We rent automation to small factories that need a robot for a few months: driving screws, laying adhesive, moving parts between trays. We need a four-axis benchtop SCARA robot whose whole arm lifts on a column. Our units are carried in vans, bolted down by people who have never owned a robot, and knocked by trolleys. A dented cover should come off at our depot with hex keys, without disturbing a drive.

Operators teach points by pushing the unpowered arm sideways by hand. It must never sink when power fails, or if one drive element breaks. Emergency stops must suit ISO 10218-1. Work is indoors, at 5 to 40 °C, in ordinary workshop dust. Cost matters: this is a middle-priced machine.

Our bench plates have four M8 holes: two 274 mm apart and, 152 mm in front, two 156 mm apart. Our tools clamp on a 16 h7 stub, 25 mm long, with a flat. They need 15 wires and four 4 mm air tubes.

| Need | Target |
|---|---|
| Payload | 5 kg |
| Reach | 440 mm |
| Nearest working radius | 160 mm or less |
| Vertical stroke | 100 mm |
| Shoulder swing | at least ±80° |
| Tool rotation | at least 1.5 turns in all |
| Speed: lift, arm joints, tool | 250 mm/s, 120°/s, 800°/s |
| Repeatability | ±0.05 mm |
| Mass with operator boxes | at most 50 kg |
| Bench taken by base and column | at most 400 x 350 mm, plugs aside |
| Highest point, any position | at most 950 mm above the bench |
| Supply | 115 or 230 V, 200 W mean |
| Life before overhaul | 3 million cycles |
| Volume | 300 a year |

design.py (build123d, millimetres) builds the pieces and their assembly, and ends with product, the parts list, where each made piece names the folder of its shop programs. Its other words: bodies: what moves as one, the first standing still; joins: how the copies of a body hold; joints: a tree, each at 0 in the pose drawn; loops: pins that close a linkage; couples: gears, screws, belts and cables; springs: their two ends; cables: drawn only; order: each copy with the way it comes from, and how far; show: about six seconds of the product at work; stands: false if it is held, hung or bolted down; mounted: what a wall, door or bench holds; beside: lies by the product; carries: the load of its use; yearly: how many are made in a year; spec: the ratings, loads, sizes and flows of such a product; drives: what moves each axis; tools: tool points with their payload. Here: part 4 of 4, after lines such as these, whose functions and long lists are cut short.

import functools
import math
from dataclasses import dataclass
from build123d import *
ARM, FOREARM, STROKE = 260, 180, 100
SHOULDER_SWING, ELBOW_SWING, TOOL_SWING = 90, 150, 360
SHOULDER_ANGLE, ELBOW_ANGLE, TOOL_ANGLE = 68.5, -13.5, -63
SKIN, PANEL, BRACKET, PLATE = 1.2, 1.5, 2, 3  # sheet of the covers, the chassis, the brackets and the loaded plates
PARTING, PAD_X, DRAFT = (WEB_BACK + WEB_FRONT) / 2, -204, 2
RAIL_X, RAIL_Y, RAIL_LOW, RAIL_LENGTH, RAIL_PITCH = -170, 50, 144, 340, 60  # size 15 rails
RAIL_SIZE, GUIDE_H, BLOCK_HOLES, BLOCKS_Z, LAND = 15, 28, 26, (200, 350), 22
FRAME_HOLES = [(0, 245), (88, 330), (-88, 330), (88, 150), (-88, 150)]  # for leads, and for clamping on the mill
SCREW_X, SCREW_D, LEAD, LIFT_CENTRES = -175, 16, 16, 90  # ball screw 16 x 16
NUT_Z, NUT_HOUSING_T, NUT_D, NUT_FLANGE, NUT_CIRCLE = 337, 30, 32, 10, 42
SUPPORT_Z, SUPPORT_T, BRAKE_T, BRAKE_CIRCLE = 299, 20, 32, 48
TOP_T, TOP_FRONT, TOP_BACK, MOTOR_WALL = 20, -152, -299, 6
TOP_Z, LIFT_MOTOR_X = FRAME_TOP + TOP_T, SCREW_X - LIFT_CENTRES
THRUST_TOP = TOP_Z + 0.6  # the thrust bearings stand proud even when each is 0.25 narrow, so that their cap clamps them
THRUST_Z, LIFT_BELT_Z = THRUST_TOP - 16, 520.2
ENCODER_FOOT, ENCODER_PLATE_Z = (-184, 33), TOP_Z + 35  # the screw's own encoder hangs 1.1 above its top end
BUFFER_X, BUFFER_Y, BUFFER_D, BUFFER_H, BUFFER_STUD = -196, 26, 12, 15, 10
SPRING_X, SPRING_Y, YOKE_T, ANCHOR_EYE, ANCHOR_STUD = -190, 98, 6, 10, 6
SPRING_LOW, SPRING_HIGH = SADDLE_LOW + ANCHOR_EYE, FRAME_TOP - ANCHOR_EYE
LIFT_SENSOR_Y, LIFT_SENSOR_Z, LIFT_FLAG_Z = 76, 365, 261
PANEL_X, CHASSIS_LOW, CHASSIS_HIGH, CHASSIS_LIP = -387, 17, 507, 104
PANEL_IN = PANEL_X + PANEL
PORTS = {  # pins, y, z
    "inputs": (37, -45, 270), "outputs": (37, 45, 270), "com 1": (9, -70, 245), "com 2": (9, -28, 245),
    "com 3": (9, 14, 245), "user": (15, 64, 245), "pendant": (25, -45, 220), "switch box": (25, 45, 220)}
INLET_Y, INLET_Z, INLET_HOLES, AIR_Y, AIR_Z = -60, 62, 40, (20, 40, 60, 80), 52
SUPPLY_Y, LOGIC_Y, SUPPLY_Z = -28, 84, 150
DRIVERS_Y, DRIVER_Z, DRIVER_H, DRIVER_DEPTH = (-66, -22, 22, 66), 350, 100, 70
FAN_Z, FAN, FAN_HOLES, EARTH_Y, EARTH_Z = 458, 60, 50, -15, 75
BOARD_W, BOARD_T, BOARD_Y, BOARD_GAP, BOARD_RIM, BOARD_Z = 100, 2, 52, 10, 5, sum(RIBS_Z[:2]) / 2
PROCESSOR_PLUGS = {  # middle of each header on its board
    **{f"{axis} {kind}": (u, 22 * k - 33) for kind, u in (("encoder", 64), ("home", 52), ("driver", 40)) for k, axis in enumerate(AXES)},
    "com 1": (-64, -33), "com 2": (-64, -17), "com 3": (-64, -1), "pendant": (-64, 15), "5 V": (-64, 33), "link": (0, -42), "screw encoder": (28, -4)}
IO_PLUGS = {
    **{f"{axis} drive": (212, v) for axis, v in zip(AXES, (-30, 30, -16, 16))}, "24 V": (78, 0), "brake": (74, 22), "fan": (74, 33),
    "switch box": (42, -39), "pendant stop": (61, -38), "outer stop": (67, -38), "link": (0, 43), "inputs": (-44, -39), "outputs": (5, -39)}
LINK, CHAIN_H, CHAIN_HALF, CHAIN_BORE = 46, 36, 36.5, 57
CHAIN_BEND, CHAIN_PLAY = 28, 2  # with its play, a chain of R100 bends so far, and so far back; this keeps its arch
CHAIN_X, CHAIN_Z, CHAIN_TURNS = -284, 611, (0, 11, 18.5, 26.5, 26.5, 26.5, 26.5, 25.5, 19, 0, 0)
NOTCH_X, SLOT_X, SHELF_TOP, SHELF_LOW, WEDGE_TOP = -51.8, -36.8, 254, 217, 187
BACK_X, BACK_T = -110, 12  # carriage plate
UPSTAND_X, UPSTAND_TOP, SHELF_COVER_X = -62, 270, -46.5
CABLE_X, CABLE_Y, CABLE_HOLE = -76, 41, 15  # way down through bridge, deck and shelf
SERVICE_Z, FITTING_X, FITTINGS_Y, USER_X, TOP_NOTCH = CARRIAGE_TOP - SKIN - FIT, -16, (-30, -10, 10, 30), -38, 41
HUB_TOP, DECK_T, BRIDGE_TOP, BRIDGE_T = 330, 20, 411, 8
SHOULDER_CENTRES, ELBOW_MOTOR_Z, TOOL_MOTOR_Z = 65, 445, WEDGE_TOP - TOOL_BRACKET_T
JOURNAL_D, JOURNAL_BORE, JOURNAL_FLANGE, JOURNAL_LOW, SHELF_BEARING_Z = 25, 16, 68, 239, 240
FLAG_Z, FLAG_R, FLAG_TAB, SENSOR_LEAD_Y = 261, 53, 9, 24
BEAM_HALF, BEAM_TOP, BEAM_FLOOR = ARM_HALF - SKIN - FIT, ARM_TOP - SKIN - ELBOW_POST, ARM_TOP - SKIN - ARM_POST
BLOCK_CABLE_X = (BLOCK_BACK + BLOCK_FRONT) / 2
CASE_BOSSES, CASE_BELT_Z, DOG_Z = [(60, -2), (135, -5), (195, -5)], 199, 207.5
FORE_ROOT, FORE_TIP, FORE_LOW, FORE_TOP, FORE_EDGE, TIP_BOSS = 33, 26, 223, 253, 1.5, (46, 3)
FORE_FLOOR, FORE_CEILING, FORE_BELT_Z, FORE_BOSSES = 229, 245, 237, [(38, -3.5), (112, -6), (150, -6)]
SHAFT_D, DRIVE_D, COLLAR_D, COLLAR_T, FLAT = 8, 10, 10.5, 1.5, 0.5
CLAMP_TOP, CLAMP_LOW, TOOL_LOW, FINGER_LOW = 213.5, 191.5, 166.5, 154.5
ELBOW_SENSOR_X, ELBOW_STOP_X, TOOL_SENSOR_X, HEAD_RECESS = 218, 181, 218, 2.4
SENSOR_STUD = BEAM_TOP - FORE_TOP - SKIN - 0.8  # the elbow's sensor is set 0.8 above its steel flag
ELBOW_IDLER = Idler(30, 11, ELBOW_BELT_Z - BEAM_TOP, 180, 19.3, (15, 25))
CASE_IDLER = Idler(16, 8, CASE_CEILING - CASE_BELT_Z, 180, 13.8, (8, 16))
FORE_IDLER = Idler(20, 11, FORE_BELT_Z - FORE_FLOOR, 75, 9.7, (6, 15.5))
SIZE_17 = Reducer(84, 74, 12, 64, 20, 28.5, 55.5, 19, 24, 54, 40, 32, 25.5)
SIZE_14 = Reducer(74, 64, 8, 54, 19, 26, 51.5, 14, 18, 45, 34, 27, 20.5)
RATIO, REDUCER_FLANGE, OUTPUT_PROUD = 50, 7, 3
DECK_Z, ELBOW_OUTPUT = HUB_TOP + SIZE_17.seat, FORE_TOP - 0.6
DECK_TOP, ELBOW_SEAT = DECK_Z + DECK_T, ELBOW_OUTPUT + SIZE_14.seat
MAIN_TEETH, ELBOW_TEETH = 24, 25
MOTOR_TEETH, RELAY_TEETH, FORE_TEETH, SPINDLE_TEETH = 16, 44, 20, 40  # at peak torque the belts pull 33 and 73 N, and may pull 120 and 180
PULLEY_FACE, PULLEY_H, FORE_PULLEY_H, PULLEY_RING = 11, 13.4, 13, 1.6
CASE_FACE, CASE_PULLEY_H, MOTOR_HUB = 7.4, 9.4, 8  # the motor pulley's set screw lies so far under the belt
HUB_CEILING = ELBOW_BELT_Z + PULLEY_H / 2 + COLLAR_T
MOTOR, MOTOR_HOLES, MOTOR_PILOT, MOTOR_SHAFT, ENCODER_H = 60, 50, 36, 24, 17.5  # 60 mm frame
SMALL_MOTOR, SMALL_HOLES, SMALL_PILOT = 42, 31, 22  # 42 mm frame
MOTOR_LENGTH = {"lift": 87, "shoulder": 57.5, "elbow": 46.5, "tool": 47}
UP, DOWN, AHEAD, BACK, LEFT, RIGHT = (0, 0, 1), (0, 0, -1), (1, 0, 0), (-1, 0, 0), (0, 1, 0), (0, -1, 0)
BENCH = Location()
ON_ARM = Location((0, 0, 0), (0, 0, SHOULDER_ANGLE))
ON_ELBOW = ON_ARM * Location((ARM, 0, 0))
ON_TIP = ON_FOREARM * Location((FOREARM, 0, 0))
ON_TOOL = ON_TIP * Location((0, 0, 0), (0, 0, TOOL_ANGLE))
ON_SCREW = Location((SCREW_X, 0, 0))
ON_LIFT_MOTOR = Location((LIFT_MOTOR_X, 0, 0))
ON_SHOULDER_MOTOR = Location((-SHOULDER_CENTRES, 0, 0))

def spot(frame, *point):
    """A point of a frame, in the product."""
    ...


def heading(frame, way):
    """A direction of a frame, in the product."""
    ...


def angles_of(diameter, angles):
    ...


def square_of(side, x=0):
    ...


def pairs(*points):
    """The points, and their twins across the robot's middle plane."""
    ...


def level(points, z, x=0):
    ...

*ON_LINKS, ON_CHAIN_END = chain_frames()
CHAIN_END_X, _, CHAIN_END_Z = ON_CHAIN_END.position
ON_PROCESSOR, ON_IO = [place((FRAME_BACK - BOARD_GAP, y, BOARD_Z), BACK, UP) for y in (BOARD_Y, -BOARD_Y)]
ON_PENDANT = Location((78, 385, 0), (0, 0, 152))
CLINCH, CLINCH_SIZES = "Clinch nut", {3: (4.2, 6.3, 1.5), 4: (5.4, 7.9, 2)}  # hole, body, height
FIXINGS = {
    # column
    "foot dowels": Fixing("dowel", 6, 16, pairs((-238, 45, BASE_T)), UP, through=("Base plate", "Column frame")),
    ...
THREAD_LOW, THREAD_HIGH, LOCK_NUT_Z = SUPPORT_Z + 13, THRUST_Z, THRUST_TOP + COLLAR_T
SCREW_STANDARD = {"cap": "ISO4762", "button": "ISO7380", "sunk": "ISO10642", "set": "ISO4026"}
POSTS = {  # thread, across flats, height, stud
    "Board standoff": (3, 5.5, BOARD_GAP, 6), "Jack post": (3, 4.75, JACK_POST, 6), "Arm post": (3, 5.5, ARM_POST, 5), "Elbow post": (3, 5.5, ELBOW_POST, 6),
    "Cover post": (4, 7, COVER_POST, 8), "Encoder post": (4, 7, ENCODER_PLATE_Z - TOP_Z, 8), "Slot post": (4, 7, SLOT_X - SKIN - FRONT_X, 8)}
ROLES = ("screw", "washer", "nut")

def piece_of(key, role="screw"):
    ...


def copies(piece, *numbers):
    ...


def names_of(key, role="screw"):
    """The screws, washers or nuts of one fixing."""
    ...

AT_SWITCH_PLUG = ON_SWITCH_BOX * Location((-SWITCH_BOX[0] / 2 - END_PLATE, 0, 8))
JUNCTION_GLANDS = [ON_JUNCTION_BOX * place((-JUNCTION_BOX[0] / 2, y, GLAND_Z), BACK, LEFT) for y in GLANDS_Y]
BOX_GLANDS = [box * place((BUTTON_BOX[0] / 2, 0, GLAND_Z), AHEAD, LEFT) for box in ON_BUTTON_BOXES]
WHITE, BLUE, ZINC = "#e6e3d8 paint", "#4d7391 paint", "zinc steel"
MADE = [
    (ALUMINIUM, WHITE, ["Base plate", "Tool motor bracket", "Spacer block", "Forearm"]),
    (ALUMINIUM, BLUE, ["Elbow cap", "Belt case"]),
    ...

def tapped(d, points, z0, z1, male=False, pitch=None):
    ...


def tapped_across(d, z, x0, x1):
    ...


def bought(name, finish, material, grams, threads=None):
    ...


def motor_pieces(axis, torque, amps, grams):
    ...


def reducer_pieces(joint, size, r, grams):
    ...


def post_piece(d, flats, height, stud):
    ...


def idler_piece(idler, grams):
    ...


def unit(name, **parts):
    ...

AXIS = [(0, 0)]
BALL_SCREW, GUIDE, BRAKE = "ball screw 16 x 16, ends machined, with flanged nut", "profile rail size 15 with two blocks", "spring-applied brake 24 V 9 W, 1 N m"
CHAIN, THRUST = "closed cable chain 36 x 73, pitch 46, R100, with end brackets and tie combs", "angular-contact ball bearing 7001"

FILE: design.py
SCREW_ENCODER = "magnetic encoder 24 x 24 x 12 with magnet 4 x 3, 5 V 50 mA"
RED, YELLOW, GREEN, GREY, BLACK = "#b01c28 plastic", "#e0b020 plastic", "#15904f plastic", "#dddcd4 plastic", "black plastic"
PIECES = {
    **{name: {"folder": name.lower().replace(" ", "_"), "material": material, "finish": finish} for material, finish, names in MADE for name in names},
    **motor_pieces("lift", 1.66, 2.8, 1400), **motor_pieces("shoulder", 0.83, 2.8, 900), **motor_pieces("elbow", 0.42, 1.4, 700), **motor_pieces("tool", 0.37, 1.8, 400),
    **reducer_pieces("Shoulder", 17, SIZE_17, (690, 200, 110)), **reducer_pieces("Elbow", 14, SIZE_14, (483, 142, 74)),
    "Ball screw": bought(BALL_SCREW, "steel", "steel", 320, tapped(SCREW_D, AXIS, THREAD_LOW, THREAD_HIGH, True, LEAD) + tapped(12, AXIS, THRUST_TOP + 0.5, LIFT_BELT_Z - PULLEY_H / 2, True, 1)),
    "Ball nut": bought(BALL_SCREW, "steel", "steel", 228, tapped(SCREW_D, AXIS, -NUT_FLANGE, 28, pitch=LEAD)),
    "Brake": bought(BRAKE, ZINC, "steel", 300), "Brake disc": bought(BRAKE, "dark grey paint", "steel", 30),
    "Screw encoder": bought(SCREW_ENCODER, BLACK, "ABS", 10, tapped(3, pairs((0, 8.5)), 12, 7)), "Encoder magnet": bought(SCREW_ENCODER, "steel", "steel", 0.3),
    "Rail": bought(GUIDE, "steel", "steel", 493), "Guide block": bought(GUIDE, "steel", "steel", 180, tapped(4, square_of(BLOCK_HOLES), GUIDE_H, GUIDE_H - 5)),
    "Bearing 7001 inner": bought(THRUST, "steel", "steel", 7), "Bearing 7001 outer": bought(THRUST, "steel", "steel", 15),
    **{f"Bearing {name} {ring}": {"bought": f"BEARING {name}"} for name in ("688", "6000", "6005", "6803") for ring in ("inner", "outer")},
    "Elbow idler": idler_piece(ELBOW_IDLER, 45), "Case idler": idler_piece(CASE_IDLER, 14), "Forearm idler": idler_piece(FORE_IDLER, 20),
    "Clinch nut M3": {"bought": "CLINCH M3"}, "Clinch nut M4": {"bought": "CLINCH M4"}, "Washer M4": {"bought": "ISO7089 M4"},
    "Jack nut M3": bought("hex nut M3 for a D-sub jack post, 4.75 across flats", ZINC, "steel", 0.2, tapped(3, AXIS, 0, 1.8)),
    "Lock nut": bought("self-locking bearing nut M12x1, 22 x 5.4", "steel", "steel", 10, tapped(12, AXIS, 0, 5.4, pitch=1)),
    "Fitting nut": bought("hex lock nut M12x1, 15 across flats, 2.5 high", "chrome", "brass", 1.7, tapped(12, AXIS, 0, 2.5, pitch=1)),
    "Thrust collar": bought("support washer 12 x 17 x 1.5", "steel", "steel", 1.3), "Brake spacer": bought("spacer sleeve 8 x 12 x 4", "steel", "steel", 2),
    "Spacer ring": bought("shim ring 8 x 10.5 x 1.5", "steel", "steel", 0.4),  # chosen in steps of 0.05 to take up the end play
    "Main pulley": bought(f"timing pulley HTD 5M, {MAIN_TEETH} teeth, for 9 mm belt, bore 8", "aluminium", "aluminium", 36, tapped_across(4, 0, SHAFT_D / 2, 18)),
    "Forearm pulley": bought(f"timing pulley 3GT, {FORE_TEETH} teeth, for 9 mm belt, bore 8", "aluminium", "aluminium", 8, tapped_across(4, 0, SHAFT_D / 2, 8.5)),
    "Spindle pulley": bought(f"timing pulley 3GT, {SPINDLE_TEETH} teeth, for 9 mm belt, bore 8", "aluminium", "aluminium", 36, tapped_across(4, 0, SHAFT_D / 2, 18)),
    "Motor pulley": bought(f"timing pulley 3GT, {MOTOR_TEETH} teeth, two flanges, for 6 mm belt, bore 5", "aluminium", "aluminium", 6, tapped_across(3, -MOTOR_HUB, 2.5, 7)),
    "Relay pulley": bought(f"timing pulley 3GT, {RELAY_TEETH} teeth, two flanges, for 6 mm belt, bore 8", "aluminium", "aluminium", 37, [t for s in (-1, 1) for t in tapped_across(3, DOG_Z - CASE_BELT_Z, s * SHAFT_D / 2, s * 9)]),
    "Coupling": bought("rigid-in-torsion disc coupling 19 x 17, bores 8", "aluminium", "aluminium", 10, [t for z in (5.5, 14.5) for t in tapped_across(4, z, SHAFT_D / 2, 9.5)]),
    **{f"{name} belt": bought(f"timing belt {size}", "black rubber", "rubber", grams) for name, size, grams in (
        ("Lift", "HTD 300-5M-9", 10), ("Shoulder", "HTD 250-5M-9", 8), ("Elbow", "HTD 645-5M-9", 21), ("Case", "612-3GT-6", 9), ("Forearm", "453-3GT-9", 10))},
    "Fork sensor": bought("slotted optical sensor 5 V 15 mA, with plug", BLACK, "PC", 3),
    "Elbow sensor": bought("inductive sensor M5 x 36, range 1.5 mm, 5 V 10 mA", "stainless steel", "stainless steel", 6, tapped(5, AXIS, 0, -SENSOR_STUD, True, 0.5)),
    "Tool sensor": bought("inductive block sensor 8 x 7.4 x 23, 5 V 10 mA", BLACK, "PBT", 4),
    "Buffer": bought("urethane buffer, 95 Shore A, 12 x 15 with M4 stud", "black rubber", "TPU", 4, tapped(4, AXIS, 0, -BUFFER_STUD, True)),  # 340 N/mm each
    "Bumper": bought("urethane block bumper, 95 Shore A, 15 x 15 x 15, counterbored for M4", "black rubber", "TPU", 3),  # takes about 4 J before the link meets its horn
    "Elbow stop": bought("steel stop pin 12 x 15 with urethane sleeve and M6 stud", "black rubber", "steel", 10, tapped(6, AXIS, 0, -10, True)),
    "Spring anchor": bought("spring anchor post M5 with eye", "blackened steel", "steel", 4, tapped(5, AXIS, 0, -ANCHOR_STUD, True)),
    **{piece: post_piece(*sizes) for piece, sizes in POSTS.items()},
    "Chain start": bought(CHAIN, ZINC, "steel", 60), "Chain link": bought(CHAIN, "#26282c plastic", "PA6", 50), "Chain end": bought(CHAIN, ZINC, "steel", 60),
    "Cable holder": bought("screw-on cable holder for a 14 mm bundle", BLACK, "PA6", 3),
    "Air fitting": bought("bulkhead push-in union for 4 mm tube, M12x1", "chrome", "brass", 16, tapped(12, AXIS, 0, -11, True, 1)),
    **{name: bought(f"D-sub socket, {pins} pins", ZINC, "steel", 4 + pins // 3) for name, pins in (("Serial port", 9), ("User port", 15), ("Operator port", 25), ("Signal port", 37))},
    "Dust cap": bought("dust cap for a 15-pin D-sub", RED, "HDPE", 1),
    "Operator plug": bought("D-sub cable plug, 25 pins, with hood", "grey plastic", "ABS", 25), "Signal plug": bought("D-sub cable plug, 37 pins, with hood", "grey plastic", "ABS", 32),
    "Motor supply": bought("enclosed power supply 115 or 230 V to 24 V 156 W, peak load 390 W for 5 s", "aluminium", "aluminium", 540, tapped(3, [(-39, 0), (39, 0)], 0, 4)),
    "Logic supply": bought("enclosed power supply 115 or 230 V to 5 V 25 W", "aluminium", "aluminium", 200, tapped(3, [(-27.5, 0), (27.5, 0)], 0, 4)),
    "Driver": bought("five-phase microstep driver 24 V 2.8 A, with enable input and alarm output", "black paint", "aluminium", 250),
    "Fan": bought("fan 60 mm 24 V 2 W", BLACK, "PBT", 60),
    "Mains inlet": bought("IEC C14 inlet with filter, two-pole switch and fuse 250 V 4 A slow", BLACK, "PA6", 90),
    **{piece: bought("toothed lock washer DIN 6797 A4.3", ZINC, "steel", 0.1) for piece in ("Earth washer", "Toothed washer M4")},
    "Cable bush": bought("push-in cable bush, grommet for a 10 mm hole", BLACK, "PA6", 0.3),
    "Journal bush": bought("push-in cable bush, grommet for a 16 mm hole", BLACK, "PA6", 1),
    "Earth tag": bought("ring terminal M4 for 1.5 mm2", "tin", "copper", 1),
    **unit("teach pendant", Pendant=(GREY, 600), Pendant_plug=("chrome", 25), Pendant_keypad=("#8c9cac plastic", 20), Pendant_display=("#e8ecee plastic", 40), Pendant_stop_plate=(YELLOW, 2), Pendant_stop=(RED, 30)),
    **unit("operator's switch box", Switch_box=(GREY, 520), Switch_box_display=("#5d7f9c plastic", 10), Switch_box_stop_plate=(YELLOW, 2), Switch_box_stop=(RED, 30),
           Mode_key=(BLACK, 12), Run_key=(GREEN, 12), Program_key=("#e08a40 plastic", 12), Reset_key=(GREEN, 8), Switch_box_toggle=(BLACK, 0.4),
           Switch_box_end=("#2c3c50 plastic", 6), Switch_box_plug=("chrome", 25)),
    **unit("control station with stop and start buttons", Button_box=(GREY, 150), Button_box_stop_plate=(YELLOW, 2), Button_box_stop=(RED, 30), Start_button=(GREEN, 12), Button_box_gland=(BLACK, 8),
           Start_button_bezel=(BLACK, 1), Button_box_screw=(ZINC, 0.4)),
    **unit("junction box 100 x 100 with glands", Junction_box=(GREY, 130), Junction_box_gland=(GREY, 14)),
    **{piece_of(key): {"bought": f"ISO2338 {f.d}x{f.length}" if f.kind == "dowel" else f"{SCREW_STANDARD[f.kind]} M{f.d}x{f.length}", "finish": "steel" if f.kind == "dowel" else ZINC} for key, f in FIXINGS.items() if f.kind != "stud"},
}


def one(*pieces):
    return [f"{piece}-1" for piece in pieces]


LINK_BODIES = [f"chain link {k + 1}" for k in range(len(ON_LINKS))]
BODIES = {
    "column": one("Base plate", "Column frame"),
    "lift screw": [*one("Ball screw", "Brake disc", "Brake spacer", "Thrust collar", "Lock nut", "Encoder magnet", "Bearing 6000 inner"), *copies("Bearing 7001 inner", 1, 2), "Main pulley-2"],
    "lift rotor": one("Lift rotor", "Main pulley"),
    "carriage": [
        *one("Saddle", "Spring yoke", "Nut housing", "Ball nut", "Lift flag", "Carriage plate", "Shelf", "Deck", "Motor bridge", "Motor plate", "Coupling housing", "Tool motor bracket", "Service bracket",
             "Upper cover", "Upper roof", "Notch wall", "Slot wall", "Shelf band", "Shelf top", "Shelf floor", "Lower cover", "Lower floor", "Shoulder motor", "Elbow motor", "Tool motor",
             "Shoulder reducer housing", "Shoulder belt", "Bearing 6005 outer", "Chain end", "Dust cap"),
        *copies("Guide block", 1, 2, 3, 4), *copies("Air fitting", 1, 2, 3, 4), *copies("Fitting nut", 1, 2, 3, 4),
        *copies("Bumper", 1, 2), "Bearing 688 outer-2", "Fork sensor-2", "User port-2"],
    "shoulder input": one("Shoulder reducer input", "Shoulder pulley"),
    "shoulder rotor": ["Shoulder rotor-1", "Main pulley-3"],
    "arm": [
        *one("Arm beam", "Shoulder hub", "Journal", "Arm cover", "Hub cover", "Arm top", "Shoulder flag", "Spacer block", "Belt case", "Case floor", "Elbow cap", "Shoulder reducer output",
             "Elbow reducer housing", "Bearing 6005 inner", "Bearing 688 outer", "Elbow idler", "Case idler", "Elbow belt", "Case belt", "Tool sensor", "Cable bush"),
        *copies("Cable holder", 1, 2), *copies("Journal bush", 1, 2)],
    "elbow input": one("Elbow reducer input", "Elbow pulley"),
    "elbow drive": [*one("Elbow rotor", "Coupling", "Drive shaft"), "Main pulley-4", *copies("Spacer ring", 3, 4), *copies("Bearing 688 inner", 1, 2)],
    "forearm": [*one("Forearm", "Elbow flag", "Bearing plate", "Elbow reducer output", "Bearing 6803 outer", "Forearm idler", "Forearm belt"),
                *copies("Bearing 688 outer", 3, 4, 5), "Cable holder-3"],
    "spindle": [*one("Spindle", "Tool clamp", "Tool body", "Spindle pulley", "Bearing 6803 inner"), "Bearing 688 inner-5", "Spacer ring-2"],
    "relay": [*one("Relay shaft", "Relay pulley", "Forearm pulley", "Spacer ring"), *copies("Bearing 688 inner", 3, 4)],
    "tool rotor": one("Tool rotor", "Motor pulley"),
    **{body: copies("Chain link", k + 1) for k, body in enumerate(LINK_BODIES)},
}
for key, fixing in FIXINGS.items():
    BODIES[fixing.body] += [name for role in ROLES for name in names_of(key, role)]

BEARING_SEATS = {  # ring, and what it is pressed into or onto
    "Bearing 7001 inner-1": "Ball screw", "Bearing 7001 inner-2": "Ball screw", "Bearing 6000 outer-1": "Screw support",
    "Bearing 6005 inner-1": "Journal", "Bearing 6005 outer-1": "Shelf", "Bearing 6803 inner-1": "Spindle",
    "Bearing 688 outer-1": "Shoulder hub", "Bearing 688 outer-2": "Motor bridge",
    "Bearing 688 inner-3": "Relay shaft", "Bearing 688 inner-4": "Relay shaft", "Bearing 688 inner-5": "Spindle"}
JOINS = [
    *[[ring, f"{seat}-1", "press"] for ring, seat in BEARING_SEATS.items()],
    *[[name, f"{f.through[0]}-1", "press"] for key, f in FIXINGS.items() if f.kind == "dowel" for name in names_of(key)],
    *[[*one(*pair), "weld"] for pair in (("Upper roof", "Upper cover"), ("Shelf top", "Shelf band"), ("Shelf floor", "Shelf band"), ("Lower floor", "Lower cover"))],
    *[[name, f"{f.into}-1", "press"] for key, f in FIXINGS.items() if f.nut == CLINCH for name in names_of(key, "nut")],
    ["Encoder magnet-1", "Ball screw-1", "press"], ["Dust cap-1", "User port-2", "press"], ["Cable bush-1", "Belt case-1", "press"], *[[bush, "Journal-1", "press"] for bush in copies("Journal bush", 1, 2)],
    ["Brake disc-1", "Ball screw-1", "press"],  # its hub is pushed onto a flat, and the disc floats on the hub
]


def hinge(name, on, frame, z, swing=None, angle=0, moves=None):
    return {"name": name, "type": "hinge", "on": on, "moves": moves or name, "at": spot(frame, 0, 0, z), "axis": list(UP), **({"range": [-swing - angle, swing - angle]} if swing else {})}


JOINTS = [
    {"name": "lift", "type": "slide", "on": "column", "moves": "carriage", "at": [RAIL_X, 0, NUT_Z], "axis": list(UP), "range": [0, STROKE]},
    hinge("shoulder", "carriage", BENCH, HUB_TOP, SHOULDER_SWING, SHOULDER_ANGLE, "arm"),
    hinge("elbow", "arm", ON_ELBOW, FORE_TOP, ELBOW_SWING, ELBOW_ANGLE, "forearm"),
    hinge("tool", "forearm", ON_TIP, FORE_LOW, TOOL_SWING, TOOL_ANGLE, "spindle"),
    hinge("lift screw", "column", ON_SCREW, THRUST_Z), hinge("lift rotor", "column", ON_LIFT_MOTOR, TOP_Z),
    hinge("shoulder input", "carriage", BENCH, DECK_Z), hinge("shoulder rotor", "carriage", ON_SHOULDER_MOTOR, BRIDGE_TOP),
    # The stators of the elbow's and the tool's motors stand on the carriage; their rotors are counted from the first link, as their belts see them
    hinge("elbow input", "arm", ON_ELBOW, ELBOW_SEAT), hinge("elbow drive", "arm", BENCH, HUB_CEILING),
    hinge("relay", "forearm", ON_ELBOW, FORE_FLOOR), hinge("tool rotor", "arm", BENCH, TOOL_MOTOR_Z),
    *[{"name": body, "type": "hinge", "on": on, "moves": body, "at": spot(at, 0, 0, 0), "axis": list(LEFT), "range": [-CHAIN_PLAY - turn, CHAIN_BEND - turn], "limp": True}
      for body, on, at, turn in zip(LINK_BODIES, ["column", *LINK_BODIES], ON_LINKS, CHAIN_TURNS)],
]
COUPLES = [
    {"follows": "lift screw", "drive": "lift", "ratio": -360 / LEAD, "between": one("Ball screw", "Ball nut"), "unit": True},
    {"follows": "lift rotor", "drive": "lift screw", "between": copies("Main pulley", 1, 2), "belt": "Lift belt-1"},
    {"follows": "shoulder input", "drive": "shoulder", "ratio": -RATIO, "between": one("Shoulder reducer input", "Shoulder reducer output"), "unit": True},
    {"follows": "shoulder rotor", "drive": "shoulder input", "between": ["Main pulley-3", "Shoulder pulley-1"], "belt": "Shoulder belt-1"},
    {"follows": "elbow input", "drive": "elbow", "ratio": -RATIO, "between": one("Elbow reducer input", "Elbow reducer output"), "unit": True},
    {"follows": "elbow drive", "drive": "elbow input", "between": ["Main pulley-4", "Elbow pulley-1"], "belt": "Elbow belt-1"},
    {"follows": "relay", "drive": "tool", "between": one("Forearm pulley", "Spindle pulley"), "belt": "Forearm belt-1"},
    {"follows": "tool rotor", "drive": "relay", "between": one("Motor pulley", "Relay pulley"), "belt": "Case belt-1"},
]
# The motors of elbow and tool stand on the carriage, and their belts pass the joints between, so the controller turns
# the elbow's motor by shoulder - 52.08 x elbow, and the tool's motor by shoulder + 2.75 x elbow + 5.5 x tool.
DRIVES = [
    {"joint": "lift", "by": one("Lift motor", "Lift rotor"), "rated": 290, "peak": 570, "speed": 320, "brake": True},
    {"joint": "shoulder", "by": one("Shoulder motor", "Shoulder rotor"), "rated": 14, "peak": 29, "speed": 140},
    {"joint": "elbow", "by": one("Elbow motor", "Elbow rotor"), "rated": 5.4, "peak": 14, "speed": 140, "with": "shoulder"},
    {"joint": "tool", "by": one("Tool motor", "Tool rotor"), "rated": 0.7, "peak": 1.4, "speed": 1000, "with": "shoulder"},  # and with the elbow, as above
]


# ---------------------------------------------------------------- order of assembly
def put(names, way=UP, travel=60, frame=BENCH):
    """One step; a name without a number is the first copy, and one with @ a group."""
    names = [names] if isinstance(names, str) else names
    return {"put": [n if n[0] == "@" or n.rsplit("-")[-1].isdigit() else f"{n}-1" for n in names], "from": heading(frame, way), "travel": travel}


def along(name, *moves, frame=BENCH):
    return {"put": put(name)["put"], "path": [heading(frame, move) for move in moves]}


def each_side(key, role, travel):
    """Nuts come from behind the work, screws and washers from in front."""
    f, names, sense = FIXINGS[key], names_of(key, role), 1 if role == "nut" else -1
    return [put(names[k:k + len(f.points)], tuple(f.seats()[k][1] * sense), travel, f.frame) for k in range(0, len(names), len(f.points))]


def fix(*keys):
    """The steps that drive the screws or studs of these fixings, with their washers and loose nuts."""
    steps = []
    for key in keys:
        f = FIXINGS[key]
        steps += each_side(key, "washer", 5) + each_side(key, "screw", f.length + f.sink + (12 if f.kind == "set" else 2))
        steps += each_side(key, "nut", 6) if f.nut != CLINCH else []
    return steps


def clinch(*keys):
    return [step for key in keys for step in each_side(key, "nut", 6)]


def pins(key, way, through=0):
    return put(names_of(key), way, FIXINGS[key].length + through, FIXINGS[key].frame)


def rings(name, way, number=1, travel=30):
    return put([f"Bearing {name} inner-{number}", f"Bearing {name} outer-{number}"], way, travel)


def belt_on(name):
    """An endless belt is laid round its pulleys while one of them is still loose, has no upper flange or is slid right in."""
    return {"put": one(name), "in_place": "wound"}


def group(name, *steps):
    return {"group": name, "steps": list(steps)}


ORDER = [
    put("Base plate"), pins("foot dowels", UP), put("Column frame"), *fix("foot"),
    put(copies("Rail", 1, 2), AHEAD), *fix("rails"), put(copies("Guide block", 1, 3), UP, 330), put(copies("Guide block", 2, 4), UP, 180),
    put("Screw support", AHEAD), *fix("support", "lower buffers"), rings("6000", UP),
    group("ball screw", put(["Ball screw", "Ball nut"]), put("Nut housing", UP, 200), *fix("ball nut")),
    put("@ball screw", UP, 220), pins("top dowels", UP),
    group("top plate", put("Top plate"), *fix("upper buffers", "upper anchors"), put(["Lift motor", "Lift rotor"], DOWN), *fix("lift motor")), put("@top plate", UP, 140), *fix("top plate"),
    rings("7001", UP, 1, 45), rings("7001", UP, 2, 40), put("Thrust collar"), put("Lock nut"), put("Bearing cap"), *fix("bearing cap"),
    put("Brake spacer", DOWN, 30), put(["Brake", "Brake disc"], DOWN, 30), *fix("brake"),
    put(copies("Main pulley", 1, 2)), *fix("screw pulley", "lift pulley"), belt_on("Lift belt"),
    put("Encoder magnet"), *fix("encoder posts"),
    group("screw encoder", put("Encoder plate"), put("Screw encoder", DOWN), *fix("screw encoder")), put("@screw encoder"), *fix("encoder plate"),
    put("Fork sensor", AHEAD), *fix("lift sensor"),
    group("saddle", put("Saddle"), put("Lift flag", BACK), *fix("lift flag"), pins("saddle dowels", AHEAD),
          put("Spring yoke", DOWN), *fix("yoke", "lower anchors")),
    put("@saddle", AHEAD), *fix("blocks", "nut housing"), put(copies("Balance spring", 1, 2), AHEAD),
    group("head bracket", put("Head bracket"), *clinch("chain start", "lid")), put("@head bracket"), *fix("head bracket", "front posts"),

    group("arm top", put("Arm top"), *clinch("cap", "arm holder")),
    group("shelf cover", put("Shelf top"), put("Shelf band", DOWN), put("Shelf floor", DOWN)),
    group("shelf", put("Shelf"), put("Fork sensor-2", AHEAD), put(copies("Bumper", 1, 2), AHEAD), *fix("shoulder sensor", "bumpers"),
          rings("6005", UP), put("@shelf cover", AHEAD, 120), *fix("shelf cover")),
    group("deck", put("Deck"), put(["Shoulder reducer housing", "Shoulder reducer output", "Shoulder reducer input"], DOWN), *fix("shoulder reducer"),
          put("Shoulder pulley"), *fix("shoulder pulley"), pins("deck dowels", BACK), pins("bridge dowels", UP)),
    group("hub", put("Shoulder hub"), rings("688", UP, 1), pins("shoulder dowel", UP)),
    group("journal", put("Journal"), put("Journal bush-1"), put("Journal bush-2", DOWN)),
    group("forearm", put("Forearm"), pins("elbow dowel", UP), put("Elbow flag"), *fix("elbow flag")),
    group("relay", put("Relay shaft"), rings("688", DOWN, 4, 40), put("Forearm pulley"), *fix("relay top"), put("Spacer ring-1"), rings("688", UP, 3)),
    group("spindle", put("Spindle"), rings("6803", DOWN, 1, 40), put("Spindle pulley"), *fix("spindle pulley"), put("Spacer ring-2"), rings("688", UP, 5)),
    group("forearm shafts", put("@relay"), put("@spindle"), belt_on("Forearm belt")),
    group("bearing plate", put("Bearing plate"), put("Forearm idler"), *fix("forearm idler")),
    group("carriage plate", put("Carriage plate"), *fix("notch posts", "slot posts"), put(["Notch wall", "Slot wall"], AHEAD), *fix("notch wall", "slot wall")),
    group("belt case", put("Belt case"), put("Cable bush"), put("Tool sensor", DOWN), *fix("tool sensor"), put("Case idler", DOWN), *fix("case idler")),
    group("relay pulley", put("Relay pulley"), *fix("relay foot", "dog")),  # its set screw is tightened on the shaft, through the key plug's hole
    group("lower cover", put("Lower floor"), put("Lower cover")),
    group("tool drive", put("Tool motor bracket"), put(["Tool motor", "Tool rotor"], DOWN), *fix("tool motor"), put("Motor pulley"), *fix("tool motor pulley"),
          put("@relay pulley"), belt_on("Case belt")),
    group("shoulder motor", put("Motor plate"), put(["Shoulder motor", "Shoulder rotor"]), *fix("shoulder motor"), put("Main pulley-3", DOWN), *fix("shoulder motor pulley")),
    group("bridge", put("Motor bridge"), rings("688", UP, 2), put("@shoulder motor"), *fix("motor plate"), belt_on("Shoulder belt"),
          put("Coupling housing"), group("elbow motor", put(["Elbow motor", "Elbow rotor"]), put("Coupling", DOWN), *fix("coupling top")), put("@elbow motor"), *fix("elbow motor")),
    group("head",
          put("Arm beam"), pins("hub dowels", UP), put("@hub"), *fix("hub"),
          put(["Elbow reducer housing", "Elbow reducer output", "Elbow reducer input"], DOWN), *fix("elbow reducer"), put("Elbow pulley"), *fix("elbow pulley"),
          put("Elbow idler"), *fix("elbow idler", "elbow sensor", "elbow stop", "arm post", "elbow posts"),
          put("Spacer block", DOWN), *fix("block"), pins("case dowels", DOWN), put("Shoulder flag", BACK, 30, ON_ARM), *fix("shoulder flag"),
          put("Arm cover", UP, 80), put("Hub cover", UP, 80), *fix("arm cover", "arm cover elbow", "arm cover back"),
          put("@deck"), *fix("shoulder output"), put("Drive shaft", UP, 100), *[put(name, DOWN, 110) for name in (*copies("Spacer ring", 3, 4), "Main pulley-4")],
          along(names_of("drive pulley"), (100, 0, 0), (0, 0, 30), frame=ON_ARM),
          belt_on("Elbow belt"), put("@journal", DOWN), *fix("journal"),
          along("@arm top", (0, 0, 2), (330, 0, 0), frame=ON_ARM), *fix("arm top"),
          put("Elbow cap"), *fix("cap"), put(copies("Cable holder", 1, 2)), *fix("cap holder", "arm holder", "arm holder post"),
          put("@forearm", DOWN), *fix("elbow output"), put("@forearm shafts", DOWN), put("@bearing plate", DOWN), *fix("bearing plate"),
          put("Cable holder-3"), *fix("forearm holder"),
          {**put("@shelf", DOWN), "turn": {"at": [0, 0, 0], "axis": list(UP), "angle": SHOULDER_SWING}},  # it goes on where the flag is clear of its sensor
          put("@belt case", DOWN), *fix("case"), put("@carriage plate", BACK, 100), *fix("shelf", "deck"),
          put("@tool drive", DOWN, 150), pins("tool bracket dowels", BACK, BACK_T), *fix("tool bracket", "key plug"),
          put("Case floor", AHEAD, 60, ON_ARM), *fix("case floor"),
          put("@bridge"), *fix("bridge", "coupling foot"),
          put("@lower cover", DOWN, 200), *fix("lower cover"),
          put("Tool clamp", DOWN), *fix("tool clamp"), put("Tool body", DOWN), *fix("tool body")),
    put("@head", AHEAD), *fix("saddle"),

    put("Column floor", BACK, 150), *fix("floor", "standoffs"), put(["Processor board", "IO board"], BACK), *fix("boards"),
    group("chassis", put("Chassis"), *clinch("drivers", "fan", "inlet", "earth", "rear cover back"),
          put(["Motor supply", "Logic supply", *copies("Driver", 1, 2, 3, 4), "Fan", "Earth washer"], AHEAD), put("Earth tag", AHEAD),
          *fix("motor supply", "logic supply", "drivers", "fan", "earth"),
          put([*copies("Serial port", 1, 2, 3), "User port", *copies("Operator port", 1, 2), *copies("Signal port", 1, 2), "Mains inlet", *copies("Air fitting", 5, 6, 7, 8)], BACK),
          *fix("ports", "inlet"), put(copies("Fitting nut", 5, 6, 7, 8), AHEAD)),
    put("@chassis", BACK, 140), *fix("chassis"), put("Lid"), put("Rear lid"), *fix("lid"),
    group("service bracket", put("Service bracket"), put(["User port-2", *copies("Air fitting", 1, 2, 3, 4)]), *fix("user port"), put(copies("Fitting nut", 1, 2, 3, 4), DOWN)),
    put("@service bracket"), *fix("service bracket"),
    put(["Chain start", "Chain end"]), *fix("chain start", "chain end"), *[{"put": BODIES[body], "in_place": "opened"} for body in LINK_BODIES],  # the links snap together
    group("upper cover", put("Upper cover"), put("Upper roof")), along("@upper cover", (0, 0, 75), (200, 0, 0)), *fix("upper cover top", "upper cover front", "upper cover foot"),
    put("Right cover", RIGHT, 140), put("Left cover", LEFT, 140), *fix("front cover", "front cover top", "front cover foot"),
    put("Rear cover", BACK, 170), *fix("rear cover", "rear cover back"), put("Dust cap"), put([*copies("Operator plug", 1, 2), "Signal plug"], BACK), *fix("plugs"),
    put(["Pendant", "Pendant plug", "Pendant keypad", "Pendant display", "Pendant stop plate", "Pendant stop"], LEFT),
    put(["Switch box", "Switch box display", "Switch box stop plate", "Switch box stop", "Mode key", "Run key", "Program key", "Reset key",
         *copies("Switch box toggle", 1, 2), "Switch box end", "Switch box plug"]),
    *[put([*[f"{piece}-{k}" for piece in ("Button box", "Button box stop plate", "Button box stop", "Start button", "Start button bezel", "Button box gland")],
           *copies("Button box screw", *range(4 * k - 3, 4 * k + 1))], AHEAD) for k in (2, 1)],
    put(["Junction box", *copies("Junction box gland", 1, 2)], AHEAD),
]

# ---------------------------------------------------------------- cables
def run(body, d, *corners, frame=BENCH):
    """A cable's way through corners, each rounded to three and a half diameters."""
    points = [Vector(c) for c in corners]
    ways = [(b - a).normalized() for a, b in zip(points, points[1:])]
    stations = [(points[0], ways[0])]
    for corner, before, after in zip(points[1:], ways, ways[1:]):
        leg = 3.5 * d * math.tan(math.radians(before.get_angle(after)) / 2)
        if (corner - before * leg - stations[-1][0]).dot(before) > 0.5:
            stations.append((corner - before * leg, before))
        stations.append((corner + after * leg, after))
    if (points[-1] - stations[-1][0]).dot(ways[-1]) > 0.5:
        stations.append((points[-1], ways[-1]))
    return [[body, spot(frame, *point), heading(frame, tuple(way))] for point, way in stations]


def cable(d, finish, *corners, body="column"):
    return {"d": d, "finish": finish, "through": run(body, d, *corners)}


OUTER_LAYER, INNER_LAYER = 5, -4  # motor leads and tubes lie outside in the chain, encoder and sensor leads inside
OUTER_DROP, INNER_DROP = -310, -302  # where they go down behind the lift motor
OUTER_X, INNER_X = CHAIN_END_X + OUTER_LAYER, CHAIN_END_X + INNER_LAYER
TUBE, POWER, SIGNAL, LEAD_D, USER_D = 4, 5, 4, 2.5, 6  # diameters
COIL = (43, 24)  # outer and inner radius of the sensor leads' coil in the shelf


def through_chain(d, finish, layer, y, column_side, carriage_side, arm_side=()):
    """From the controller up the column, over the chain and down into the carriage."""
    x, drop = CHAIN_X - layer, OUTER_DROP if layer == OUTER_LAYER else INNER_DROP
    links = [[body, spot(at, LINK / 2, y, layer), heading(at, AHEAD)] for body, at in zip(LINK_BODIES, ON_LINKS)]
    rise = run("column", d, *column_side, (drop, y, 532), (x, y, 562), (x, y, CHAIN_Z - 15))
    fall = run("carriage", d, (CHAIN_END_X + layer, y, CHAIN_END_Z - 2), *carriage_side)
    return {"d": d, "finish": finish, "through": rise + links + fall + (run("arm", d, *arm_side, frame=ON_ARM) if arm_side else [])}


def header(name, height=6):
    """The top of a keyed header on one of the two boards."""
    return spot(ON_PROCESSOR, *PROCESSOR_PLUGS[name], BOARD_T + height)


def terminal(name, height=6):
    return spot(ON_IO, *IO_PLUGS[name], BOARD_T + height)


def off(point, x):
    """Straight out of a plug, as far as x."""
    return [tuple(point), (x, *point[1:])]


def from_header(name, y):
    return [*off(header(name), INNER_DROP), (INNER_DROP, y, 290)]


def from_driver(axis, y):
    x, middle = PANEL_IN + 35, DRIVER_Y[axis] + 6
    return [(x, middle, DRIVER_TOP), (x, middle, DRIVER_TOP + 25), (OUTER_DROP, y, DRIVER_TOP + 85)]


def air_tube(k, y):
    back, low = AIR_Y[k], SERVICE_Z - 30
    return through_chain(TUBE, "#e8e4d0 plastic", OUTER_LAYER, y, [(PANEL_X + 14, back, AIR_Z), (OUTER_DROP - 18, back, AIR_Z), (OUTER_DROP - 18, back, 100), (OUTER_DROP, y, 280)],
                         [(OUTER_X, y, low), (FITTING_X, FITTINGS_Y[k], low), (FITTING_X, FITTINGS_Y[k], SERVICE_Z - 14)])


def to_arm(axis, y, side, arm_side):
    """A sensor lead goes down behind the shoulder, lies in the shelf like a clock spring, and goes up the hollow journal.
    It is tied to the journal's bushes, so the swing winds and unwinds the coil by a quarter turn and twists nothing."""
    hole, floor, beside = (CABLE_X + 3 * side, COIL[0]), SHELF_LOW + 9 + 1.5 * side, angles_of(3 * side, [-40])[0]
    coil = [angles_of(2 * (COIL[0] + (COIL[1] - COIL[0]) * k / 15), [90 - 30 * k])[0] for k in range(16)]
    return through_chain(LEAD_D, "dark grey plastic", INNER_LAYER, y, from_header(f"{axis} home", y),
                         [(INNER_X, y, 508), (*hole, 480), *level([hole, *coil, (COIL[1], 3 - COIL[1]), beside], floor), (*beside, JOURNAL_LOW - 2)],
                         [(1.5 * side, 0, BEAM_FLOOR), (1.5 * side, 0, BEAM_TOP - 6), (26, 3 * side - 14, BEAM_TOP - 6), *arm_side])


DRIVER_Y = dict(zip(("lift", "tool", "elbow", "shoulder"), DRIVERS_Y))
DRIVER_TOP, DRIVER_LOW, DRIVER_FRONT = DRIVER_Z + DRIVER_H / 2, DRIVER_Z - DRIVER_H / 2, PANEL_IN + DRIVER_DEPTH
MOTOR_END = {"lift": TOP_Z - MOTOR_WALL - MOTOR_LENGTH["lift"], "shoulder": BRIDGE_TOP + PLATE + MOTOR_LENGTH["shoulder"],
             "elbow": ELBOW_MOTOR_Z + MOTOR_LENGTH["elbow"], "tool": TOOL_MOTOR_Z - MOTOR_LENGTH["tool"]}
PORT_BACK, PLUG_BACK, SUPPLY_TOP, ON_BENCH = PANEL_X + 8, PANEL_X - 42, PANEL_IN + 16, 3.5
SUPPLY_END, LOGIC_END = SUPPLY_Y - 72, SUPPLY_Z + 32


def to_port(name, plug):
    _, y, z = PORTS[name]
    return cable(SIGNAL, "grey plastic", *off(plug, -296), (-352, y, z), (PORT_BACK, y, z))


def trailing(name, lane, *corners):
    """A grey cable from a plug on the back, round the column on the bench."""
    _, y, z = PORTS[name]
    x, side = PLUG_BACK - 30 - 9 * lane, 165 + 9 * lane
    return cable(7, "#8c887e plastic", (PLUG_BACK, y, z), (x, y, z), (x, 110, 120), (x + 20, side, ON_BENCH), (-260, side + 10, ON_BENCH), *corners)


# Mains, 230 V 0.9 A or 115 V 1.7 A on the mean: inlet with filter, switch and 4 A slow fuse, to both supplies; the earth core goes to its own screw on the chassis.
# 24 V, 6.5 A for good and 16.2 A for 5 s, from the motor supply to the I/O board. All four axes at rated load and top speed take 250 W, for the 1.5 s of a move at most.
# Each driver has its own fuse, header and cable there: lift and shoulder 4.8 A at most (2.8 A a phase), elbow 1.8 A (1.4 A a phase), tool 2.8 A (1.8 A a phase).
# The lift brake, 0.38 A, has its own fuse and transistor; the fan, 0.1 A, and the user's outputs, 1 A, have a fuse each.
# Stop circuit, two channels: the buttons of switch box, pendant and both button boxes break the plus of one force-guided relay and the minus of the other.
# The contacts of both relays lie in series before the brake. Each relay also holds a timed one on the I/O board; the contacts of these two,
# in series before the drivers, open 0.5 s later, when the motors have braked the joints. The reset key pulls them in only if both have dropped out, and starts no cycle.
# The processor reads both channels and the relays, and can cut the drivers' supply, which two transistors ramp up after the contacts have closed.
# 5 V 5 A, from the logic supply to the processor board, fused at 2 A: 3.3 V logic, and a resettable fuse each for the pendant, the drivers' inputs and each encoder (50 mA), the screw's own too, and each home sensor (15 mA).
# Each motor has a five-core cable from its driver, and each driver a cable for step, direction, enable and alarm from the processor board.
# Each encoder and home sensor has its own lead to its own header on the processor board; only the lift's stay out of the chain.
# The lift's screw has an encoder of its own, and the brake drops when it disagrees with the motor's.
# An axis homes on its flag's edge and then on the encoder's next index. The tool's dog passes each half turn; the index, a quarter of a motor turn further each time, tells which.
CABLES = [
    *[air_tube(k, y) for k, y in enumerate((-12, -6.5, 6.5, 12))],
    through_chain(USER_D, "grey plastic", OUTER_LAYER, 0, [*off((PORT_BACK, *PORTS["user"][1:]), -345), (OUTER_DROP, 0, 268)], [(OUTER_X, 0, 516), (USER_X, 0, 516), (USER_X, 0, SERVICE_Z - 8)]),
    through_chain(POWER, "black rubber", OUTER_LAYER, 24, from_driver("shoulder", 24), [(OUTER_X, 24, 505), (-SHOULDER_CENTRES, 24, 490), (-SHOULDER_CENTRES, 24, MOTOR_END["shoulder"] + 6)]),
    through_chain(POWER, "black rubber", OUTER_LAYER, 18, from_driver("elbow", 18), [(OUTER_X, 18, MOTOR_END["elbow"] + 3), (1 - MOTOR / 2, 4, MOTOR_END["elbow"] + 3)]),
    through_chain(POWER, "black rubber", OUTER_LAYER, -24, from_driver("tool", -24),
                  [(OUTER_X, -24, 508), (CABLE_X + 3, -CABLE_Y, 480), (CABLE_X + 3, -CABLE_Y, MOTOR_END["tool"] - 3), (-34, -34, MOTOR_END["tool"] - 3), (-14.2, -14.2, MOTOR_END["tool"] - 3)]),
    through_chain(SIGNAL, "grey plastic", INNER_LAYER, 4, from_header("shoulder encoder", 4), [(INNER_X, 4, 510), (INNER_X + 6, 4, 496), (INNER_X + 6, 4, MOTOR_END["shoulder"] + ENCODER_H)]),
    through_chain(SIGNAL, "grey plastic", INNER_LAYER, -6, from_header("elbow encoder", -6), [(INNER_X, -6, MOTOR_END["elbow"] + 12), (-0.3 * MOTOR, -3, MOTOR_END["elbow"] + 12)]),
    through_chain(SIGNAL, "grey plastic", INNER_LAYER, -24, from_header("tool encoder", -24),
                  [(INNER_X, -24, 508), (CABLE_X - 3.5, -CABLE_Y, 480), (CABLE_X - 3.5, -CABLE_Y, MOTOR_END["tool"] - 12), (-40, 0, MOTOR_END["tool"] - 12), (-0.3 * SMALL_MOTOR, 0, MOTOR_END["tool"] - 12)]),
    through_chain(LEAD_D, "dark grey plastic", INNER_LAYER, 15, from_header("shoulder home", 15),
                  [(INNER_X, 15, 508), (CABLE_X, CABLE_Y - 3, 480), (CABLE_X, CABLE_Y - 3, 330), (UPSTAND_X + 2, SENSOR_LEAD_Y, 285), (UPSTAND_X + 2, SENSOR_LEAD_Y, FLAG_Z + 4), (UPSTAND_X + 2, 13, FLAG_Z + 4)]),
    to_arm("elbow", 24, -1, [(150, -17, BEAM_TOP - 6), (ELBOW_SENSOR_X - 22, -6, BEAM_TOP + 18), (ELBOW_SENSOR_X, 0, BEAM_TOP + 18), (ELBOW_SENSOR_X, 0, BEAM_TOP + 8)]),
    to_arm("tool", 19.5, 1, [(50, -11, BEAM_TOP - 6), (BLOCK_CABLE_X - 2, 0, BEAM_TOP - 6), (BLOCK_CABLE_X - 2, 0, DOG_Z), (120, -11.5, DOG_Z), (TOOL_SENSOR_X - 16, -11.5, DOG_Z), (TOOL_SENSOR_X - 5, -1, DOG_Z)]),

    cable(POWER, "black rubber", (DRIVER_FRONT, DRIVER_Y["lift"] + 6, 384), (LIFT_MOTOR_X - 24, DRIVER_Y["lift"] + 6, 384), (LIFT_MOTOR_X - 24, 0, 384), (LIFT_MOTOR_X - 24, 0, MOTOR_END["lift"] - 6)),
    cable(SIGNAL, "grey plastic", *off(header("lift encoder"), -290), (LIFT_MOTOR_X - 8, 8, 330), (LIFT_MOTOR_X - 8, 8, MOTOR_END["lift"] - ENCODER_H)),
    cable(SIGNAL, "grey plastic", *off(header("screw encoder"), -290), *[(x, y, ENCODER_PLATE_Z - 6) for x, y in ((-290, 48), (-212, 48), (-212, 0), (SCREW_X - 12, 0))]),
    cable(LEAD_D, "dark grey plastic", *off(header("lift home"), -286), (-286, *FRAME_HOLES[1]), (PAD_X + 2, *FRAME_HOLES[1]), (PAD_X + 2, LIFT_SENSOR_Y + 4, LIFT_SENSOR_Z - 13)),
    cable(3, "black rubber", *off(terminal("brake"), -290), (-290, 2, FRAME_HOLES[0][1]), (-250, 2, FRAME_HOLES[0][1]), (-230, *FRAME_HOLES[0]), (SCREW_X - 18, *FRAME_HOLES[0]), (SCREW_X - 18, 12, SUPPORT_Z - BRAKE_T)),
    cable(LEAD_D, "black rubber", *off(terminal("fan"), -290), (-290, -44, FAN_Z - 80), (-305, -44, FAN_Z), (PANEL_IN + 12, -44, FAN_Z), (PANEL_IN + 12, -FAN / 2, FAN_Z)),
    *[cable(SIGNAL, "grey plastic", *off(header(f"{axis} driver"), -292 - 5 * k), (-330, y + 6, DRIVER_LOW - 40), (-330, y + 6, DRIVER_LOW)) for k, (axis, y) in enumerate(DRIVER_Y.items())],
    *[cable(POWER, "#b01c28 plastic", *off(terminal(f"{axis} drive"), -296), (-296, terminal(f"{axis} drive")[1], DRIVER_LOW - 45), (-345, y + 6, DRIVER_LOW - 45), (-345, y + 6, DRIVER_LOW)) for axis, y in DRIVER_Y.items()],
    cable(1, "grey plastic", *off(header("link"), -284), *off(terminal("link"), -284)[::-1]),  # flat
    *[to_port(name, header(name)) for name in ("com 1", "com 2", "com 3", "pendant")],
    *[to_port(name, terminal(name)) for name in ("switch box", "inputs", "outputs")],
    to_port("pendant", terminal("pendant stop")), to_port("inputs", terminal("outer stop")),
    cable(POWER, "#b01c28 plastic", (SUPPLY_TOP, SUPPLY_END, SUPPLY_Z + 25), (-330, SUPPLY_END, SUPPLY_Z + 25), *off(terminal("24 V"), -300)[::-1]),
    cable(SIGNAL, "#b01c28 plastic", (SUPPLY_TOP, LOGIC_Y + 12, LOGIC_END), (-330, LOGIC_Y + 12, LOGIC_END), *off(header("5 V"), -300)[::-1]),
    cable(USER_D, "#6b4a2e plastic", (PANEL_X + 40, INLET_Y - 12, INLET_Z), (-322, INLET_Y - 12, INLET_Z), (-322, SUPPLY_END, SUPPLY_Z - 25), (SUPPLY_TOP, SUPPLY_END, SUPPLY_Z - 25)),
    cable(USER_D, "#6b4a2e plastic", (PANEL_X + 40, INLET_Y, INLET_Z), (-322, INLET_Y, INLET_Z), (-342, LOGIC_Y - 12, LOGIC_END), (SUPPLY_TOP, LOGIC_Y - 12, LOGIC_END)),
    cable(3, "#7fa626 plastic", (PANEL_X + 40, INLET_Y + 16, INLET_Z + 8), (-334, INLET_Y + 16, INLET_Z + 8), (-334, INLET_Y + 8, EARTH_Z + 12), (PANEL_IN + 2, INLET_Y + 8, EARTH_Z + 8), (PANEL_IN + 2.5, EARTH_Y - 17, EARTH_Z)),
    {"d": TUBE, "finish": "#e6d48c plastic", "through": [  # joins two air lines that aren't in use
        ["carriage", [FITTING_X, y, SERVICE_Z + z], list(way)] for y, z, way in ((FITTINGS_Y[0], 15, UP), (sum(FITTINGS_Y[:2]) / 2, 32, LEFT), (FITTINGS_Y[1], 15, DOWN))]},
    trailing("switch box", 0, (-200, 262, ON_BENCH), (-5, 264, ON_BENCH), (50, 274, ON_BENCH), (125, 252, ON_BENCH), spot(AT_SWITCH_PLUG, -130, 0, 18), spot(AT_SWITCH_PLUG, -42, 0, 18)),
    trailing("pendant", 1, (-110, 244, ON_BENCH), (-10, 256, ON_BENCH), (50, 292, ON_BENCH), (165, 290, ON_BENCH), spot(ON_PENDANT, -95, 0, 18), spot(ON_PENDANT, -42, 0, 18)),
    trailing("inputs", 2, (-70, 118, ON_BENCH), (45, 118, ON_BENCH), (95, 175, ON_BENCH), (165, 185, ON_BENCH), spot(JUNCTION_GLANDS[0], 0, 0, 65), spot(JUNCTION_GLANDS[0], 0, 0, 25)),
    cable(7, "#8c887e plastic", spot(BOX_GLANDS[0], 0, 0, 25), spot(BOX_GLANDS[0], 0, 0, 55), spot(JUNCTION_GLANDS[1], 0, 0, 65), spot(JUNCTION_GLANDS[1], 0, 0, 25)),
    cable(7, "#8c887e plastic", spot(BOX_GLANDS[1], 0, 0, 25), spot(BOX_GLANDS[1], 0, 0, 55), (150, 230, ON_BENCH), spot(JUNCTION_GLANDS[1], 0, 0, 65), spot(JUNCTION_GLANDS[1], 0, 0, 25)),
]


def lifted(height):
    turns = zip(LINK_BODIES, (0, *CHAIN_TURNS), CHAIN_TURNS)
    return {"lift": height, **{body: round((before - turn) * height / (2 * LINK), 2) for k, (body, before, turn) in enumerate(turns) if k not in (2, 8)}}


product = {
    "name": "Four-axis benchtop SCARA robot with a lifting arm",
    "yearly": 300,
    "pieces": PIECES,
    "bodies": BODIES,
    "joins": JOINS,
    "joints": JOINTS,
    "loops": [{"between": [LINK_BODIES[-1], "carriage"], "at": spot(ON_CHAIN_END, 0, 0, 0), "axis": list(LEFT)}],
    "couples": COUPLES,
    "springs": [{"copy": name, "from": ["column", [x, y, SPRING_HIGH]], "to": ["carriage", [x, y, SPRING_LOW]]} for name, (x, y) in zip(copies("Balance spring", 1, 2), pairs((SPRING_X, SPRING_Y)))],
    "drives": DRIVES,
    "tools": [{"on": "Tool body-1", "at": spot(ON_TOOL, 0, 0, TOOL_LOW), "payload_kg": 5}],
    "carries": [{"on": ["Tool body-1"], "newtons": 49}],
    "cables": CABLES,
    "order": ORDER,
    "show": [
        {"move": lifted(90), "seconds": 0.8},
        {"move": {"shoulder": -115, "elbow": 85, "tool": 200}, "seconds": 1.6},
        {"move": lifted(10), "seconds": 0.6},
        {"move": lifted(100), "seconds": 0.6},
        {"move": {"shoulder": -45, "elbow": -85, "tool": -180}, "seconds": 1.4},
        {"move": {"shoulder": 0, "elbow": 0, "tool": 0, **lifted(0)}, "seconds": 1.2}],
    "stands": False,
    "mounted": ["Base plate-1"],
    "beside": one("Pendant", "Switch box", "Button box", "Junction box") + ["Button box-2"],
    "spec": {"grams": 41000 + 2000, "volts": 230, "watts": 200},  # the robot, and about 2 kg of pendant, boxes and tool
}
